A model shop wants a bare frame for a small first-person-view (FPV) quadcopter with 3-inch propellers. Its customers are pilots who fit their own motors, boards, camera and battery, and who do their own repairs, often in a field. They fly freestyle over grass, in damp weather too, and arms get broken. They want to replace one without stripping the aircraft. Motor leads are taped along the arms, so the surfaces under them must not conduct.

Price matters, but this is a middle-priced product. The maker is a small model-goods workshop with lathes, mills, routers, printers, presses and hand assembly. Outside firms mould, cast, bend sheet, cut rubber, coat and supply catalogue hardware.

| Item | Target or limit |
|---|---|
| Volume | 300 a year |
| Take-off mass | under 250 g, with up to 190 g fitted by the owner |
| Bare frame | fits a case pocket of 160 × 160 × 36 mm |
| Propellers | 76.2 mm; at least 5 mm between discs, 2 mm to the body |
| Motors | sizes 1407 to 1507, up to 20 mm across, four M2 screws on a 12 mm circle, 5 N thrust each |
| Main boards | 20 mm square M2 pattern, at least 14 mm of height |
| Rear board | M2, any square pattern from 20 to 25.5 mm |
| Camera | body 19 or 20 mm square, 13 mm deep, M2 side screws at mid-depth, lens 15 mm across; tilt 0 to 45° by hand |
| Battery | pack of 75 × 30 mm, 15 mm strap |
| Arm change | one hand tool, body closed, boards in place |

The designer's answer:

The mass limit rules this design. With 190 g fitted by the owner, the frame may weigh 60 g. Full thrust is 4 × 5 = 20 N on a quarter of a kilogram, about eight times its weight, so the battery and boards, which are part of that 190 g, press on the frame with at most 20 × 190/250 = 15 N. Each arm carries 5 N at its end. Those are the flying loads. Crashes are harder, and I come back to them.

I set the frame out lying on its battery face, with x toward the camera and the origin under the middle of the arm cross. In flight it is the other way up.

**Four discs round a body**

The body needs about 32 mm of width: the widest rear board has holes 25.5 mm apart, and a 20 mm camera needs a side plate on each side. The propellers turn level with the body, so their discs must pass beside it. In a square X with a motor diagonal of 142 mm, the motors sit 50 mm from the centre line and the discs reach in to 12 mm, through the body. A square X that clears it by the 2 mm limit needs a diagonal of 159 mm, and its longer arms cost over a gram that I don't have.

So the X is wider than it is long. The arms stand 55° off the long axis, with motors 84.3 mm apart fore and aft and 114.0 mm across. The gap between discs is 84.3 − 76.2 = 8.1 mm, and the gap to the body is 57.0 − 38.1 − 16 = 2.9 mm.

The pack can't go behind the boards, because 75 mm more length overruns the pocket. Under the belly it would take every landing, and thrust would hang it on its strap. On top, thrust presses it onto its seat.

Two 2 mm plates, 24.5 mm apart, make the body. Posts of 30 mm would bring the height to 38.5 mm, over the limit. Posts of 20 mm would leave 12 mm for the boards and no room for the camera to tilt.

**Arms that come out alone**

Cutting the arms and belly plate as one piece saves screws, but one broken arm then scraps the piece and strips the aircraft. I use four separate arms, held between the belly plate and a small clamp plate inside the body. Each has an M3 screw at the root and an M2.5 screw 13.5 mm further out, both driven from below into nuts that stay in the clamp plate. To change an arm, the pilot removes its two screws, eases the other six by half a turn and draws the arm out along its own line. The other three arms hold the clamp plate, and the boards stay on it. Every screw in the frame takes a 2 mm hex key.

The main boards' screw positions fall almost on the arms' centre lines, between the two arm screws. Through-screws would put a third hole in each root. Instead, four M2 press nuts in the clamp plate take the boards from inside. Their screws may enter 3 mm, and at 3.5 mm they reach the arm.

The arm is weakest at the outer screw, 49.5 mm from the motor. The moment is 5 × 49.5 = 248 N·mm. The section is 9.7 mm wide less a 2.7 mm hole, and 3.5 mm thick. After its rounded edges it has a modulus of about 12.8 mm³, which gives 19 MPa.

**Which sheet**

Flat parts at 300 a year suit a router: no tooling, one set-up for the outline and the holes, and a second where the far face needs its edges broken. The choice is the sheet. Carbon-epoxy is the strongest, and in these sections would bear a knock of about 100 N at the motor, but it conducts under the taped leads. Glass-epoxy insulates, but the frame holds about 26 cm³ of sheet, and at 1.85 against 1.4 g/cm³ that adds 12 g to a frame with none to spare. I take phenolic laminate: it insulates, it is light, and it carries steady thrust at an eighth of the stress that I expect to break it. A clear varnish is to keep damp out of the routed edges. The price is crash strength. At 40 N on the motor the arm sees about 155 MPa, and I expect it to fail near there.

The laminate also sets the screw torque. M3 at 0.6 N·m pulls about 1,000 N, and a press nut bears on 10.1 mm², so 99 MPa. M2.5 at 0.4 N·m pulls about 800 N on 7.35 mm² under its head, 109 MPa. The nut bodies sit on the far side of the clamp plate, so the arm screws pull them into their seats. All the screws are titanium, to save mass. The M2.5 ones carry their 800 N on 3.4 mm², about 240 MPa, which is little for Ti-6Al-4V.

**Closing the box and holding the camera**

Six posts join the main plates. They are turned from 6 mm hexagon bar in 7075 aluminium, waisted to 4 mm, tapped M3 at both ends and anodised, four red and the two at the nose black. An M3 × 6 screw passes 2 mm of plate and reaches 4 mm into the post. The hexagon gives a spanner something to hold.

The camera sits between two upright side plates, 22 mm apart, and washers fill the 1 mm left on each side of a 20 mm body, or the 1.5 mm beside a 19 mm one. Their tabs enter slots in both main plates. Their shoulders are 24.58 mm apart, 0.08 mm more than the posts, so the post screws clamp them without screws of their own. The pivot is 12.25 mm from each main plate. A 20 mm body, 13 mm deep, sweeps a radius of √(10² + 6.5²) = 11.93 mm and clears by 0.32 mm. Posts of 24 mm would leave it 0.07 mm, less than the 0.1 mm play of its screw in the pivot hole, and it could rub. The lens tilts up through a notch in the battery plate.

The rear board sits on four diagonal slots in the belly plate, which cover every square from 20 to 25.5 mm.

A 2 mm EPDM pad under the pack is cut by a steel-rule die and has an adhesive back. The screw heads beside it are 1.65 mm high, so the pack rides 0.35 mm above them. The pad is cut away round the heads, and the top plate comes off with the pad in place.

**Putting it together**

The twelve nuts go into the clamp plate first. The first arm is screwed between the belly plate and the clamp plate, the others slide in and are screwed at once, and then all eight screws are tightened crosswise. The posts follow. With the frame turned over, the side plates stand in their slots, the top plate goes over their upper tabs, and six screws close the box. The pad goes on last. The screws get medium threadlocker. The owner tapes the motor leads along the arms, and the battery lead passes a notch at the rear of the top plate.

**Against the brief**

- Volume: met. Routing, turning and one simple die suit 300 a year, which is about 11 routed parts and 7 posts a working day.
- Mass: met only with sheet of nominal thickness. Sheet, screws and nuts, posts and pad add up to about 36 + 11 + 8 + 4 = 59 g, so the heaviest build comes to 249 g. The 20 titanium screws make the difference: they weigh about 7 g, where steel ones, at 7.85 against 4.4 g/cm³, would weigh 12 g and bring that build to 254 g. They cost more, and sheet 3% too thick uses up the 1 g in hand. It must be bought to a weight limit, and the first frame has to be weighed.
- Pocket: met, at 134.7 × 141.0 × 33.0 mm over the screw heads.
- Propellers: met, 8.1 mm between discs and 2.9 mm to the body.
- Motors: met for the pattern, and for steady thrust at 19 MPa. The rim of the screw hole sees up to about twice that, so life under repeated thrust is to be tested, and so is stiffness. With a modulus near 7 GPa an arm bends about 1.3 mm at full thrust, and the flight controller may feel it.
- Main boards: met, 16.5 mm above the arm-screw tips, or 14.5 mm where a strap 2 mm thick passes under the top plate.
- Rear board: met. The slots run from the 20 mm square to the 25.5 mm one, 2.2 mm wide for M2.
- Camera: met on paper from 0 to 45°. The corner of a 20 mm body passes the main plates by 0.32 mm, and by 0.32 − 0.1 = 0.22 mm when its screw has taken up the play in the pivot hole. Bodies of that size more than about 13.6 mm deep won't fit. At 45° a 15 mm lens enters the battery plate 12.25 − 7.5 × √2 = 1.6 mm ahead of the pivot, and the notch starts at 1.1 mm. The screws' hold on the tilt has to be tested.
- Battery: met, on a pad of 83.4 × 30.4 mm. Two swellings on each edge of the top plate keep the strap in place, with 15.6 mm of straight edge between them. If their feet stood only 14.8 mm apart, a 15 mm strap would ride up their slopes.
- Non-conducting surfaces under the leads: met, as the arms are phenolic laminate. Screws and posts still conduct, so the leads must be kept off them.
- Arm change: met for the frame's own screws, with one 2 mm key. The owner's motor screws may need another, and the eased screws want fresh threadlocker. M2 cap screws take 1.5 mm, so the instructions must name one folding key that has both sizes.
- Damp: not shown. Zinc-plated nuts touch titanium screws, and a varnished frame has yet to be soaked and checked for rust and swelling.
- Cost: not costed. It has to be before release, titanium screws included.

The main weakness is the crash. A knock above about 40 N at a motor is likely to break an arm, and an ordinary tumble can exceed that. The arm roots also stand only 0.1 mm apart, so a hard knock passes into the neighbours. That stays open until the shop says whether 40 N will do. If not, the arms need thicker or glass-epoxy sheet, and the grams must come off elsewhere. The main boards are held down only by the grip of their press nuts in the clamp plate. Thrust pushes them the right way, but a crash may not, so the nuts' pull-out force must be measured, and the nuts bonded in if it is low.

design.py (build123d, millimetres) builds the pieces and their assembly, and ends with product, the parts list, where each made piece names the folder of its shop programs. Its other words: bodies: what moves as one, the first standing still; joins: how the copies of a body hold; joints: a tree, each at 0 in the pose drawn; after: joints that move first; order: each copy with the way it comes from, and how far; show: about six seconds of the product at work; comes_out: pulls right out; carries: the load of its use; yearly: how many are made in a year; spec: the ratings, loads, sizes and flows of such a product; tools: tool points with their payload.

FILE: design.py
"""+X is the camera end."""
import math

from build123d import *


CARBON_SHEET = "T700 3K plain-weave carbon-epoxy, 0/90 plies, warp along X"
LAMINATE = "phenolic laminate"

# Thicknesses, and the levels that they give
PAD_T = 2
PLATE_T = 2
ARM_T = 3.5
STANDOFF_L = 24.5
TOP_Z = PAD_T
BAY_Z = TOP_Z + PLATE_T
BOTTOM_Z = BAY_Z + STANDOFF_L
BELLY_Z = BOTTOM_Z + PLATE_T
ARM_Z = BOTTOM_Z - ARM_T
CLAMP_Z = ARM_Z - PLATE_T

# Edges and holes
PLATE_CHAMFER = 0.4  # outlines and windows
ARM_ROUND = 1
LEAD_IN = 0.3
M2_CLEAR = 2.2
M2_5_CLEAR = 2.7
M3_CLEAR = 3.2

# Standoffs: 6 mm hexagon, waisted, M3 x 0.5 in both ends
REAR_POST = (-63.5, 11)
MIDDLE_POST = (-22.3, 13.7)
FRONT_POST = (54.5, 12.5)
STANDOFF_AF = 6
STANDOFF_CORNERS = STANDOFF_AF / math.cos(math.radians(30))
STANDOFF_CLOCK = 30  # flats toward nose and tail
WAIST_D = 4
WAIST_L = 15
STANDOFF_CHAMFER = 0.3
THREAD_D = 3
THREAD_PITCH = 0.5
TAP_DRILL = THREAD_D - THREAD_PITCH
THREAD_DEPTH = 6.5
TAP_DRILL_DEPTH = 8
DRILL_POINT = 118

# Arm cross: the outer screw and the motor lie on a line from the inner screw
INNER_SCREW = (6, 5.4)
ARM_ANGLE = 55
SCREW_SPAN = 13.5
MOTOR_AT = 63
ARM_COS, ARM_SIN = math.cos(math.radians(ARM_ANGLE)), math.sin(math.radians(ARM_ANGLE))
OUTER_SCREW = (INNER_SCREW[0] + SCREW_SPAN * ARM_COS, INNER_SCREW[1] + SCREW_SPAN * ARM_SIN)
MOTOR = (INNER_SCREW[0] + MOTOR_AT * ARM_COS, INNER_SCREW[1] + MOTOR_AT * ARM_SIN)
ROOT_PLAY = 0.05  # from a root's butt face to the centre line
ROOT_FACES = (7.9, 4)  # how far the butt faces reach along X and along Y
ROOT_CORNER_R = 1.5

# Motor face: four M2 on a 12 mm circle, the pattern of 1407, 1408 and 1507 outrunners
MOTOR_PCD = 12
MOTOR_BORE = 4.4

# Board faces: 20 x 20 M2 stack in the centre, 20 x 20 to 25.5 x 25.5 M2 in the rear bay
# The centre stack's spacers stand on four press nuts; its screws go in from the bay, 3 mm deep
STACK_PITCH = 20
WIDE_STACK_PITCH = 25.5
REAR_STACK_X = -42.3
STACK_THREAD, STACK_THREAD_PITCH = 2, 0.4

# Camera plates and their tabs
CAMERA_PLATE_Y = 12  # a 22 mm bay; a 19 or 20 mm camera is clamped in it with its own washers and M2 x 6 screws
CAMERA_NIP = 0.08  # the shoulders stand proud of the standoffs, so the standoff screws clamp the plates
CAMERA_H = STANDOFF_L + CAMERA_NIP
TABS_X = (26.7, 45.7)  # alike in both main plates
TAB_W = 4
TAB_L = 1.9
TAB_PLAY = 0.25  # 0.19 once varnished, with room for the sheet's thickness to vary
TAB_RELIEF_D = 1.6  # lets the shoulders seat beside a routed tab
SLOT_RELIEF_D = 1.1
SLOT_RELIEF_IN = (0.3, 0.1)  # from a slot's corner to the centre of its relief
SLOT_LEAD_R = 0.6  # corners at the foot of a slot's lead-in

# The camera tilts 0 to 45 degrees on one M2 screw a side, whose friction holds it.
# In the pivot hole, a 20 mm body may reach 6.8 before and behind its screw, a 19 mm one 7.5.
CAMERA_PIVOT = (41.5, CAMERA_H / 2)
CAMERA_SLOT = (45.4, 10.9)  # sets a 19 mm camera with a front of 5 or less further forward
CAMERA_SLOT_W = 2.6
CAMERA_TRAVEL = 2.4
TILT_R = 6.8  # curved slot, for a camera with a second side screw
TILT_SWEEP = 22

# Bought hardware: ISO 7380 and ISO 4762 in titanium, and broaching nuts for laminate (type KF2)
# The laminate sets the torque: 0.6 N m on M3 and 0.4 N m on M2.5, which is 110 MPa at most under a head or nut.
POST_SCREW_L = 6
ARM_SCREW_L = 10
BUTTON_D, BUTTON_H, BUTTON_RIM, BUTTON_CROWN, BUTTON_DOME_R = 5.7, 1.65, 0.25, 2.6, 2.9
CAP_THREAD, CAP_PITCH, CAP_D, CAP_H, CAP_EDGE = 2.5, 0.45, 4.5, 2.5, 0.5
KEY_AF, KEY_DEPTH, KEY_MOUTH_D = 2, 1.1, 2.5
NUT_D, NUT_H, NUT_SHANK_L, NUT_LEAD_IN = 5.56, 1.5, 1.53, 0.2
NUT_SEAT_D = 4.25  # M2.5 and M3: the catalogue's hole is 4.22 to 4.30, square-edged
STACK_SEAT_D = 3.75  # M2: the catalogue's hole is 3.73 to 3.81, square-edged

# Outlines and windows are corners (x, y, radius); a _HALF is the side of +Y.
BOTTOM_HALF = [
    (-74.3, 0, 4), (-66.3, 14.6, 3), (-60, 15, 4), (-56, 17.2, 3), (-50, 16, 20),
    (-24.5, 16, 18), (-14.5, 22.3, 4), (0, 10.6, 12.5), (14.5, 22.3, 4), (23.5, 16, 18),
    (57, 16, 3), (61.3, 7.5, 4), (58.3, 0, 8),
]
TAIL_WINDOW_HALF = [(-66.9, 0, 1.5), (-61.8, 6.2, 2), (-53.5, 6.2, 1.5), (-50.1, 0, 2)]
REAR_KITE_HALF = [(-36, 0, 1.5), (-28.5, 7.1, 3), (-8.9, 1.1, 1.3)]
FRONT_KITE_HALF = [(8.4, 1.1, 1.3), (24.9, 6.2, 2), (31.2, 0, 1.5)]
NOSE_WINDOW_HALF = [(43.6, 0, 2), (48.6, 7.1, 1.5), (54.2, 0, 1.5)]
REAR_SIDE_WINDOW = [(-49, 5.9, 1.5), (-45.8, 2.7, 1.5), (-39, 2.7, 1.5), (-35.8, 6.2, 1.5), (-39, 9.4, 1.5), (-46.2, 9.4, 1.5)]
FRONT_SIDE_WINDOW = [(30.6, 6.6, 1.5), (33.8, 2.6, 1.5), (40.6, 2.6, 1.5), (43, 7.2, 1.5), (39.8, 9.2, 1.5), (32.6, 9.2, 1.5)]
WAIST_WINDOW = [(-4.2, 11.2, 0.8), (0, 6.6, 0.8), (4.2, 11.2, 0.8)]

TOP_HALF = [
    (-56.5, 0, 4), (-64.5, 6.6, 8), (-67.5, 8.3, 2.5), (-67.5, 14.8, 3.8), (-57.5, 15, 2), (-55.3, 16.3, 1.3),
    (-53.2, 15.4, 3), (-27, 16, 10), (-22.3, 17.6, 6), (-17.6, 16, 10), (0.2, 16, 2), (2.4, 17.2, 1.3), (4.6, 16, 2),
    (58.2, 16, 3.6),
    (58.2, 8.4, 3.6), (46.8, 7.8, 3), (43, 2.2, 3),  # notch that the lens tilts up through
]
TOP_REAR_WINDOW = [(-52.8, 6.6, 1.5), (-48.6, 2.7, 1.5), (-39.3, 2.7, 1.5), (-35.8, 6.3, 1.5), (-39.3, 9.6, 1.5), (-49.8, 9.6, 1.5)]
TOP_REAR_KITE_HALF = [(-36, 0, 1.5), (-29.6, 6.4, 2), (-12.6, 1.4, 1.5)]
TOP_FRONT_KITE_HALF = [(12.6, 1.4, 1.5), (24.3, 6.2, 2), (31, 0, 1.5)]
TOP_MIDDLE_WINDOW = [(3.6, 8.2, 1.5), (5, 3, 1.5), (9, 3, 2), (15.9, 7.3, 1.5), (13.8, 10.3, 1.5), (5.4, 10.3, 1.5)]

PAD_HALF = [
    (-56.5, 0, 4), (-62.4, 4.9, 1), (-59.6, 8.4, 3), (-58.4, 15.2, 4), (-27, 15.2, 1), (-26.3, 9.8, 3.5),
    (-18.3, 9.8, 3.5), (-17.6, 15.2, 1), (21.4, 15.2, 1.5),
    (21.4, 5, 1), (12.6, 1.4, 1.5),  # the front end follows the top plate's kite
]

CLAMP_QUARTER = [(10.8, 0, 8), (18.4, 12.5, 6), (18.4, 21, 4), (13.2, 24.4, 3), (0, 11.2, 8)]  # lobe tips
CLAMP_BORE = 5

# Arm: the side of +Y from the tip inward, x from the motor axis
ARM_HALF = [
    (16.7, 0, 1.5), (11.3, 5.7, 12), (5, 7.7, 4), (0.3, 5.9, 5), (-5.2, 7.8, 1.5),
    (-13.8, 3.4, 14), (-33, 3.5, 150),
]
ROOT_WAIST_SIDE = [(-51.5, 5.3, 5), (-56, 3.7, 6)]
ROOT_BAY_SIDE = [(-51.5, 4.7, 20)]  # draws out past a standoff's corner
GUARD_WINDOW_HALF = [(7.6, 0, 1.3), (10.3, 2.9, 1.3), (13.6, 0, 1.3)]
NECK_WINDOW_HALF = [(-13.2, 0, 0.8), (-7.7, 2.3, 0.8)]

# Camera plate: x as in the frame, y from the top plate to the bottom plate
CAMERA_REAR, CAMERA_FRONT = 21.4, 50.6
ARCH_REAR, ARCH_FRONT = TABS_X[0] + TAB_W / 2, TABS_X[1] - TAB_W / 2  # flush with the top tabs
CAMERA_OUTLINE = [
    (CAMERA_REAR, 0, 0), (ARCH_REAR, 0, 0), (ARCH_REAR, 4.1, 1.5), (33, 6.5, 2), (39.4, 6.5, 2),
    (ARCH_FRONT, 4.1, 1.5), (ARCH_FRONT, 0, 0),  # front foot
    (CAMERA_FRONT, 0, 0), (CAMERA_FRONT, CAMERA_H, 0),
    (38.5, CAMERA_H, 0), (38.5, 19.8, 2), (35, 17.2, 2), (31.5, 19.8, 2), (31.5, CAMERA_H, 0),
    (CAMERA_REAR, CAMERA_H, 0), (CAMERA_REAR, 19.3, 1),
    (32, 12.4, 3),  # root of the notch
    (CAMERA_REAR, 5.5, 1),
]


def across(points):
    """The same points on the other side of the X axis."""
    return [(x, -y, *rest) for x, y, *rest in points]


def behind(points):
    """The same points on the other side of the Y axis."""
    return [(-x, y, *rest) for x, y, *rest in points]


def whole(half):
    """A closed run of corners from its half."""
    return half + [c for c in reversed(across(half)) if c[1]]


def pair(*points):
    return [p for x, y in points for p in ((x, y), (x, -y))]


def four(point):
    return pair(point, *behind([point]))


def profile(corners):
    """A sketch through corners, each rounded by its own radius."""
    turn = sum(a[0] * b[1] - b[0] * a[1] for a, b in zip(corners, corners[1:] + corners[:1]))
    with BuildSketch() as sketch:
        Polygon(*[c[:2] for c in (corners if turn > 0 else corners[::-1])], align=None)
        for x, y, radius in corners:
            if radius:
                fillet(sketch.vertices().sort_by_distance((x, y, 0))[0], radius)
    return sketch.sketch


def rims(part):
    """The outer edges of a flat piece's two faces."""
    faces = part.faces().sort_by(Axis.Z)
    return faces[0].outer_wire().edges() + faces[-1].outer_wire().edges()


def all_rims(part):
    """The same with the edges of its windows."""
    faces = part.faces().sort_by(Axis.Z)
    return faces[0].edges() + faces[-1].edges()


def on_arm(x, y):
    """A point of the front left quarter of the frame, in the arm's own coordinates."""
    dx, dy = x - INNER_SCREW[0], y - INNER_SCREW[1]
    return dx * ARM_COS + dy * ARM_SIN - MOTOR_AT, dy * ARM_COS - dx * ARM_SIN


def tab_slots(corner_r=0):
    with BuildSketch() as sketch:
        with Locations(*TAB_PLACES):
            Rectangle(TAB_W + TAB_PLAY, PLATE_T + TAB_PLAY)
        if corner_r:
            fillet(sketch.vertices(), corner_r)
    return sketch.sketch


def rear_stack_slots():
    with BuildSketch() as sketch:
        with Locations((REAR_STACK_X, 0)):
            with PolarLocations((STACK_PITCH + WIDE_STACK_PITCH) / 4 * math.sqrt(2), 4, start_angle=45):
                SlotCenterToCenter((WIDE_STACK_PITCH - STACK_PITCH) / 2 * math.sqrt(2), M2_CLEAR)
    return sketch.sketch


def camera_slots():
    x, y = CAMERA_SLOT
    with BuildSketch() as sketch:
        with Locations((x + CAMERA_TRAVEL / 2, y)):
            SlotCenterToCenter(CAMERA_TRAVEL, CAMERA_SLOT_W)
        with BuildLine(mode=Mode.PRIVATE) as path:
            CenterArc(CAMERA_SLOT, TILT_R, 90 - TILT_SWEEP, TILT_SWEEP)
        SlotArc(path.edge(), CAMERA_SLOT_W)
    return sketch.sketch


def camera_blank():
    """The camera plate's outline with square tabs."""
    with BuildSketch() as sketch:
        add(profile(CAMERA_OUTLINE))
        with Locations(*[(x, y) for x in TABS_X for y in (-TAB_L / 2, CAMERA_H + TAB_L / 2)]):
            Rectangle(TAB_W, TAB_L)
    return sketch.sketch


def camera_outline():
    """The same with a relief between each tab and its shoulders, and a lead-in at its tip."""
    beside = (TAB_W + TAB_RELIEF_D) / 2
    with BuildSketch() as sketch:
        add(camera_blank())
        with Locations((TABS_X[0] - beside, 0), (TABS_X[1] + beside, 0), *[(x + side * beside, CAMERA_H) for x in TABS_X for side in (1, -1)]):
            Circle(TAB_RELIEF_D / 2, mode=Mode.SUBTRACT)
        levels = sketch.vertices().group_by(Axis.Y)
        chamfer(levels[0] + levels[-1], LEAD_IN)
    return sketch.sketch


# The root ends in a square corner that meets both neighbours once a knock takes up the play
ARM_ROOT = [(*on_arm(x, y), ROOT_CORNER_R) for x, y in ((ROOT_PLAY, ROOT_FACES[1]), (ROOT_PLAY, ROOT_PLAY), (ROOT_FACES[0], ROOT_PLAY))]
ARM_OUTLINE = [*ARM_HALF, *ROOT_WAIST_SIDE, *ARM_ROOT, *across(ROOT_BAY_SIDE + ARM_HALF[:0:-1])]
CLAMP_OUTLINE = whole(CLAMP_QUARTER + behind(CLAMP_QUARTER[-2::-1]))

BOTTOM_WINDOWS = [
    *map(whole, (TAIL_WINDOW_HALF, REAR_KITE_HALF, FRONT_KITE_HALF, NOSE_WINDOW_HALF)),
    *[w for side in (REAR_SIDE_WINDOW, FRONT_SIDE_WINDOW, WAIST_WINDOW) for w in (side, across(side))],
]
PAD_WINDOWS = [
    whole(TOP_REAR_KITE_HALF),
    *[w for side in (TOP_REAR_WINDOW, behind(TOP_MIDDLE_WINDOW), TOP_MIDDLE_WINDOW) for w in (side, across(side))],
]
TOP_WINDOWS = [*PAD_WINDOWS, whole(TOP_FRONT_KITE_HALF), FRONT_SIDE_WINDOW, across(FRONT_SIDE_WINDOW)]
ARM_WINDOWS = [whole(GUARD_WINDOW_HALF), whole(NECK_WINDOW_HALF)]

# Hole groups: (diameter, places). Those of a _SEATS list have a lead-in.
RED_POSTS = pair(REAR_POST, MIDDLE_POST)
BLACK_POSTS = pair(FRONT_POST)
POSTS = RED_POSTS + BLACK_POSTS
STACK_HOLES = four((STACK_PITCH / 2, STACK_PITCH / 2))
BOTTOM_SEATS = [(M3_CLEAR, POSTS + four(INNER_SCREW)), (M2_5_CLEAR, four(OUTER_SCREW))]
TOP_SEATS = [(M3_CLEAR, POSTS)]
CLAMP_HOLES = [(NUT_SEAT_D, four(INNER_SCREW) + four(OUTER_SCREW)), (STACK_SEAT_D, STACK_HOLES), (CLAMP_BORE, [(0, 0)])]
TAB_PLACES = pair(*[(x, CAMERA_PLATE_Y) for x in TABS_X])
SLOT_RELIEF_AT = ((TAB_W + TAB_PLAY) / 2 - SLOT_RELIEF_IN[0], (PLATE_T + TAB_PLAY) / 2 - SLOT_RELIEF_IN[1])
SLOT_RELIEFS = [(x + u, y + v) for x, y in TAB_PLACES for u, v in four(SLOT_RELIEF_AT)]
ARM_SEATS = [(M3_CLEAR, [on_arm(*INNER_SCREW)]), (M2_5_CLEAR, [on_arm(*OUTER_SCREW)])]
ARM_HOLES = [
    (M2_CLEAR, four((MOTOR_PCD / 2 / math.sqrt(2),) * 2)),
    (MOTOR_BORE, [(0, 0)]),
]


def make_bottom_plate():
    with BuildPart() as plate:
        extrude(profile(whole(BOTTOM_HALF)), PLATE_T)
        for window in BOTTOM_WINDOWS:
            extrude(profile(window), PLATE_T, mode=Mode.SUBTRACT)
        chamfer(all_rims(plate.part), PLATE_CHAMFER)
        extrude(rear_stack_slots(), PLATE_T, mode=Mode.SUBTRACT)
        extrude(tab_slots(SLOT_LEAD_R), PLATE_T, mode=Mode.SUBTRACT)
        chamfer(plate.edges(Select.LAST).group_by(Axis.Z)[0], PLATE_CHAMFER)  # lead-in on the bay side
        with Locations(*SLOT_RELIEFS):
            Hole(SLOT_RELIEF_D / 2)
        for d, places in BOTTOM_SEATS:
            with Locations(Plane.XY.offset(PLATE_T)), Locations(*places):
                CounterSinkHole(d / 2, d / 2 + LEAD_IN, counter_sink_angle=90)
    return plate.part


def make_top_plate():
    """Its battery face is z = 0."""
    with BuildPart() as plate:
        extrude(profile(whole(TOP_HALF)), PLATE_T)
        for window in TOP_WINDOWS:
            extrude(profile(window), PLATE_T, mode=Mode.SUBTRACT)
        chamfer(all_rims(plate.part), PLATE_CHAMFER)
        extrude(tab_slots(SLOT_LEAD_R), PLATE_T, mode=Mode.SUBTRACT)
        chamfer(plate.edges(Select.LAST).group_by(Axis.Z)[-1], PLATE_CHAMFER)  # lead-in on the bay side
        with Locations(*SLOT_RELIEFS):
            Hole(SLOT_RELIEF_D / 2)
        for d, places in TOP_SEATS:
            with Locations(Plane.XY.rotated((180, 0, 0))), Locations(*places):
                CounterSinkHole(d / 2, d / 2 + LEAD_IN, counter_sink_angle=90)
    return plate.part


def make_clamp_plate():
    """The press nuts enter at z = 0 and bear on the full face round their seats."""
    with BuildPart() as plate:
        extrude(profile(CLAMP_OUTLINE), PLATE_T)
        chamfer(rims(plate.part), PLATE_CHAMFER)
        for d, places in CLAMP_HOLES:
            with Locations(*places):
                Hole(d / 2)
    return plate.part


def make_arm():
    """Alike on both faces, so that one piece fits all four corners. The origin is on the motor axis."""
    with BuildPart() as arm:
        extrude(profile(ARM_OUTLINE), ARM_T)
        fillet(rims(arm.part), ARM_ROUND)
        for window in ARM_WINDOWS:
            extrude(profile(window), ARM_T, mode=Mode.SUBTRACT)
        for d, places in ARM_HOLES:
            with Locations(*places):
                Hole(d / 2)
        for d, places in ARM_SEATS:
            for face in (Plane.XY.offset(ARM_T), Plane.XY.rotated((180, 0, 0))):
                with Locations(face), Locations(*places):
                    CounterSinkHole(d / 2, d / 2 + LEAD_IN, counter_sink_angle=90)
    return arm.part


def make_camera_plate():
    with BuildPart() as plate:
        extrude(camera_outline(), PLATE_T)
        extrude(camera_slots(), PLATE_T, mode=Mode.SUBTRACT)
        with Locations(CAMERA_PIVOT):
            Hole(M2_CLEAR / 2)
    return plate.part


def make_battery_pad():
    """Self-adhesive rubber of 50 Shore A, cut away round the top plate's screws."""
    with BuildPart() as pad:
        extrude(profile(whole(PAD_HALF)), PAD_T)
        for window in PAD_WINDOWS:
            extrude(profile(window), PAD_T, mode=Mode.SUBTRACT)
    return pad.part


def make_standoff():
    corner_r, middle = STANDOFF_CORNERS / 2, STANDOFF_L / 2
    point = TAP_DRILL / 2 / math.tan(math.radians(DRILL_POINT / 2))
    with BuildPart() as standoff:
        with BuildSketch():
            RegularPolygon(corner_r, 6)
        extrude(amount=STANDOFF_L)
        with BuildSketch(Plane.XZ):  # waist
            with BuildLine():
                arc = ThreePointArc((corner_r, middle - WAIST_L / 2), (WAIST_D / 2, middle), (corner_r, middle + WAIST_L / 2))
                Polyline(arc @ 1, (STANDOFF_AF, middle), arc @ 0)
            make_face()
        revolve(axis=Axis.Z, mode=Mode.SUBTRACT)
        with BuildSketch(Plane.XZ) as end:  # broken corners and tapped hole, at both ends
            Polygon((corner_r - STANDOFF_CHAMFER, 0), (corner_r + 1, 0), (corner_r + 1, STANDOFF_CHAMFER + 1), align=None)
            Polygon(
                (0, 0), (THREAD_D / 2 + LEAD_IN, 0), (THREAD_D / 2, LEAD_IN), (THREAD_D / 2, THREAD_DEPTH),
                (TAP_DRILL / 2, THREAD_DEPTH), (TAP_DRILL / 2, TAP_DRILL_DEPTH), (0, TAP_DRILL_DEPTH + point), align=None,
            )
            mirror(end.sketch_local, Plane.XZ.offset(-middle))
        revolve(axis=Axis.Z, mode=Mode.SUBTRACT)
    return standoff.part


def make_button_screw(length):
    """ISO 7380 M3."""
    with BuildPart() as screw:
        with BuildSketch(Plane.XZ):
            with BuildLine():
                Polyline(
                    (BUTTON_CROWN / 2, BUTTON_H), (0, BUTTON_H), (0, -length), (THREAD_D / 2, -length),
                    (THREAD_D / 2, 0), (BUTTON_D / 2, 0), (BUTTON_D / 2, BUTTON_RIM),
                )
                RadiusArc((BUTTON_CROWN / 2, BUTTON_H), (BUTTON_D / 2, BUTTON_RIM), BUTTON_DOME_R)
            make_face()
        revolve(axis=Axis.Z)
        chamfer(screw.edges().sort_by(Axis.Z)[0], LEAD_IN)
        with BuildSketch(Plane.XY.offset(BUTTON_H)):
            RegularPolygon(KEY_AF / 2, 6, major_radius=False)
        extrude(amount=-KEY_DEPTH, mode=Mode.SUBTRACT)
        with Locations((0, 0, BUTTON_H)):
            CounterSinkHole(KEY_AF / 4, KEY_MOUTH_D / 2, KEY_DEPTH, counter_sink_angle=90)
    return screw.part


def make_cap_screw():
    """ISO 4762 M2.5."""
    with BuildPart() as screw:
        Cylinder(CAP_D / 2, CAP_H, align=(Align.CENTER, Align.CENTER, Align.MIN))
        fillet(screw.edges().sort_by(Axis.Z)[-1], CAP_EDGE)
        Cylinder(CAP_THREAD / 2, ARM_SCREW_L, align=(Align.CENTER, Align.CENTER, Align.MAX))
        chamfer(screw.edges().sort_by(Axis.Z)[0], LEAD_IN)
        with BuildSketch(Plane.XY.offset(CAP_H)):
            RegularPolygon(KEY_AF / 2, 6, major_radius=False)
        extrude(amount=-KEY_DEPTH, mode=Mode.SUBTRACT)
        with Locations((0, 0, CAP_H)):
            CounterSinkHole(KEY_AF / 4, KEY_MOUTH_D / 2, KEY_DEPTH, counter_sink_angle=90)
    return screw.part


def make_press_nut(thread, seat):
    """Broaching nut, as seated. Its shank carries the lead-in."""
    with BuildPart() as nut:
        Cylinder(NUT_D / 2, NUT_H, align=(Align.CENTER, Align.CENTER, Align.MIN))
        Cylinder(seat / 2, NUT_SHANK_L, align=(Align.CENTER, Align.CENTER, Align.MAX))  # its knurl, 0.45 larger, cuts into the seat
        Hole(thread / 2)
        chamfer(all_rims(nut.part), NUT_LEAD_IN)
    return nut.part


def arm_place(front, left):
    """front, left: 1 or -1. The arms of one diagonal are turned over."""
    x, y = MOTOR
    up = front * left
    return Plane((front * x, left * y, ARM_Z if up > 0 else BOTTOM_Z), (front * ARM_COS, left * ARM_SIN, 0), (0, 0, up)).location


if __name__ == "__main__":
    arm, standoff, camera_plate = make_arm(), make_standoff(), make_camera_plate()
    post_screw, inner_screw, outer_screw = make_button_screw(POST_SCREW_L), make_button_screw(ARM_SCREW_L), make_cap_screw()
    inner_nut, outer_nut = make_press_nut(THREAD_D, NUT_SEAT_D), make_press_nut(CAP_THREAD, NUT_SEAT_D)
    stack_nut = make_press_nut(STACK_THREAD, STACK_SEAT_D)
    over = (180, 0, 0)
    assembly = Compound(children=[
        Location((0, 0, BOTTOM_Z)) * make_bottom_plate(),  # Bottom plate-1
        *[arm_place(front, left) * arm for front, left in four((1, 1))],  # Arm
        Location((0, 0, CLAMP_Z)) * make_clamp_plate(),  # Clamp plate-1
        *[Location((x, y, CLAMP_Z), over) * inner_nut for x, y in four(INNER_SCREW)],  # Inner press nut
        *[Location((x, y, CLAMP_Z), over) * outer_nut for x, y in four(OUTER_SCREW)],  # Outer press nut
        *[Location((x, y, CLAMP_Z), over) * stack_nut for x, y in STACK_HOLES],  # Stack press nut
        *[Location((x, y, BELLY_Z)) * inner_screw for x, y in four(INNER_SCREW)],  # Inner arm screw
        *[Location((x, y, BELLY_Z)) * outer_screw for x, y in four(OUTER_SCREW)],  # Outer arm screw
        *[Location((x, y, BAY_Z), (0, 0, STANDOFF_CLOCK)) * standoff for x, y in RED_POSTS],  # Red standoff
        *[Location((x, y, BAY_Z), (0, 0, STANDOFF_CLOCK)) * standoff for x, y in BLACK_POSTS],  # Black standoff
        *[Location((x, y, BELLY_Z)) * post_screw for x, y in POSTS],  # Standoff screw
        *[Location((0, side * CAMERA_PLATE_Y + PLATE_T / 2, BAY_Z - CAMERA_NIP / 2), (90, 0, 0)) * camera_plate for side in (1, -1)],  # Camera plate
        Location((0, 0, TOP_Z)) * make_top_plate(),  # Top plate-1
        *[Location((x, y, TOP_Z), over) * post_screw for x, y in POSTS],  # Standoff screw
        Location((0, 0, 0)) * make_battery_pad(),  # Battery pad-1
    ])


def copies(name, count, first=1):
    return [f"{name}-{n}" for n in range(first, first + count)]


def press_nut(d, pitch):
    return {
        "bought": f"knurled broaching nut KF2-M{d}", "material": "mild steel S235", "finish": "zinc steel",
        "threads": [{"male": False, "d": d, "pitch": pitch, "from": [0, 0, NUT_H], "to": [0, 0, -NUT_SHANK_L]}],
    }


UP, DOWN = [0, 0, 1], [0, 0, -1]
CARBON = {"material": LAMINATE, "finish": "#303133 plastic"}
STANDOFF = {"folder": "standoff", "material": "aluminium 7075-T6"}
SCREW = {"material": "titanium Ti-6Al-4V", "finish": "titanium"}
NUTS = copies("Inner press nut", 4) + copies("Outer press nut", 4) + copies("Stack press nut", 4)
ARMS = copies("Arm", 4)
ARM_WAYS = [[x, y, 0] for x, y in four((ARM_COS, ARM_SIN))]
ARM_SCREWS = [list(both) for both in zip(copies("Inner arm screw", 4), copies("Outer arm screw", 4))]
STANDOFFS = copies("Red standoff", 4) + copies("Black standoff", 2)
MOTOR_THRUST = 5  # newtons, a 1507 motor on a 3-inch propeller and four cells
PAYLOAD_KG = 0.19
ARM_DRAW = 32
UNSCREW = {"inner screw": 360 * ARM_SCREW_L / THREAD_PITCH, "outer screw": 360 * ARM_SCREW_L / CAP_PITCH}

product = {
    "name": "3-inch FPV quadcopter frame",
    "yearly": 300,
    "pieces": {
        "Bottom plate": {"folder": "bottom_plate", **CARBON},
        "Top plate": {"folder": "top_plate", **CARBON},
        "Clamp plate": {"folder": "clamp_plate", **CARBON},
        "Arm": {"folder": "arm", **CARBON},
        "Camera plate": {"folder": "camera_plate", **CARBON},
        "Red standoff": {**STANDOFF, "finish": "#c8101e anodised aluminium"},
        "Black standoff": {**STANDOFF, "finish": "#121316 anodised aluminium"},
        "Battery pad": {"folder": "battery_pad", "material": "rubber EPDM", "finish": "black rubber"},
        "Standoff screw": {"bought": f"ISO7380 M3x{POST_SCREW_L}", **SCREW},
        "Inner arm screw": {"bought": f"ISO7380 M3x{ARM_SCREW_L}", **SCREW},
        "Outer arm screw": {"bought": f"ISO4762 M2.5x{ARM_SCREW_L}", **SCREW},
        "Inner press nut": press_nut(THREAD_D, THREAD_PITCH),
        "Outer press nut": press_nut(CAP_THREAD, CAP_PITCH),
        "Stack press nut": press_nut(STACK_THREAD, STACK_THREAD_PITCH),
    },
    # The frame is rigid in use and is sold without drives; its only moves are those of an arm change.
    "bodies": {"frame": [], "arm": ["Arm-2"], "inner screw": ["Inner arm screw-2"], "outer screw": ["Outer arm screw-2"]},
    "joins": [*[[nut, "Clamp plate-1", "press"] for nut in NUTS], ["Battery pad-1", "Top plate-1", "glue"]],
    "joints": [
        *[
            {"name": name, "type": "screw", "on": "frame", "moves": name, "at": [x, -y, BELLY_Z], "axis": UP,
             "pitch": pitch, "range": [0, UNSCREW[name]], "comes_out": True}
            for name, (x, y), pitch in (("inner screw", INNER_SCREW, THREAD_PITCH), ("outer screw", OUTER_SCREW, CAP_PITCH))
        ],
        # The plates clamp the arm with no play; it slides once the other six screws are eased half a turn
        {"name": "arm change", "type": "slide", "on": "frame", "moves": "arm", "at": [INNER_SCREW[0], -INNER_SCREW[1], ARM_Z + ARM_T / 2],
         "axis": ARM_WAYS[1], "range": [0, ARM_DRAW], "comes_out": True, "after": UNSCREW},
    ],
    "order": [
        {"group": "clamp", "steps": [{"put": ["Clamp plate-1"]}, {"put": NUTS, "from": DOWN, "travel": 10}]},
        {"put": ["Bottom plate-1"]},
        {"put": ARMS[:1], "from": DOWN, "travel": 15},
        {"put": ["@clamp"], "from": DOWN, "travel": 15},
        {"put": ARM_SCREWS[0], "from": UP, "travel": 15},
        # Each further arm slides in between the plates up to the roots that are there, and is screwed at once.
        # The arm screws stay half a turn loose until all eight are in, and are then tightened crosswise.
        *[
            step for name, way, screws in list(zip(ARMS, ARM_WAYS, ARM_SCREWS))[1:]
            for step in ({"put": [name], "from": way, "travel": ARM_DRAW}, {"put": screws, "from": UP, "travel": 15})
        ],
        # Each standoff is held by its hexagon while its screw is driven.
        *[
            step for name, screw in zip(STANDOFFS, copies("Standoff screw", 6))
            for step in ({"put": [name], "from": DOWN, "travel": 15}, {"put": [screw], "from": UP, "travel": 15})
        ],
        # The frame is turned over, so the camera plates stand on their shoulders and the top plate lies on the standoffs.
        {"put": copies("Camera plate", 2), "from": DOWN, "travel": 30},
        {"put": ["Top plate-1"], "from": DOWN, "travel": 15},
        {"put": copies("Standoff screw", 6, 7), "from": DOWN, "travel": 15},
        {"put": ["Battery pad-1"], "from": DOWN, "travel": 15},
    ],
    "show": [
        {"move": UNSCREW, "seconds": 1.8},
        {"move": {"arm change": ARM_DRAW}, "seconds": 1.2},
        {"move": {"arm change": 0}, "seconds": 1.2},
        {"move": {name: 0 for name in UNSCREW}, "seconds": 1.8},
    ],
    "tools": [{"on": "Battery pad-1", "at": [0, 0, 0], "payload_kg": PAYLOAD_KG}],
    "carries": [{"on": ARMS, "newtons": 4 * MOTOR_THRUST, "way": DOWN}],
    "spec": {
        "grams": 59,
        "mates": [["Arm-1", f"PCD {MOTOR_PCD}"], ["Clamp plate-1", f"holes {STACK_PITCH}"]],
        "loads": [{"on": name, "newtons": MOTOR_THRUST, "way": DOWN, "at": [x, y, ARM_Z]} for name, (x, y) in zip(ARMS, four(MOTOR))],
    },
}
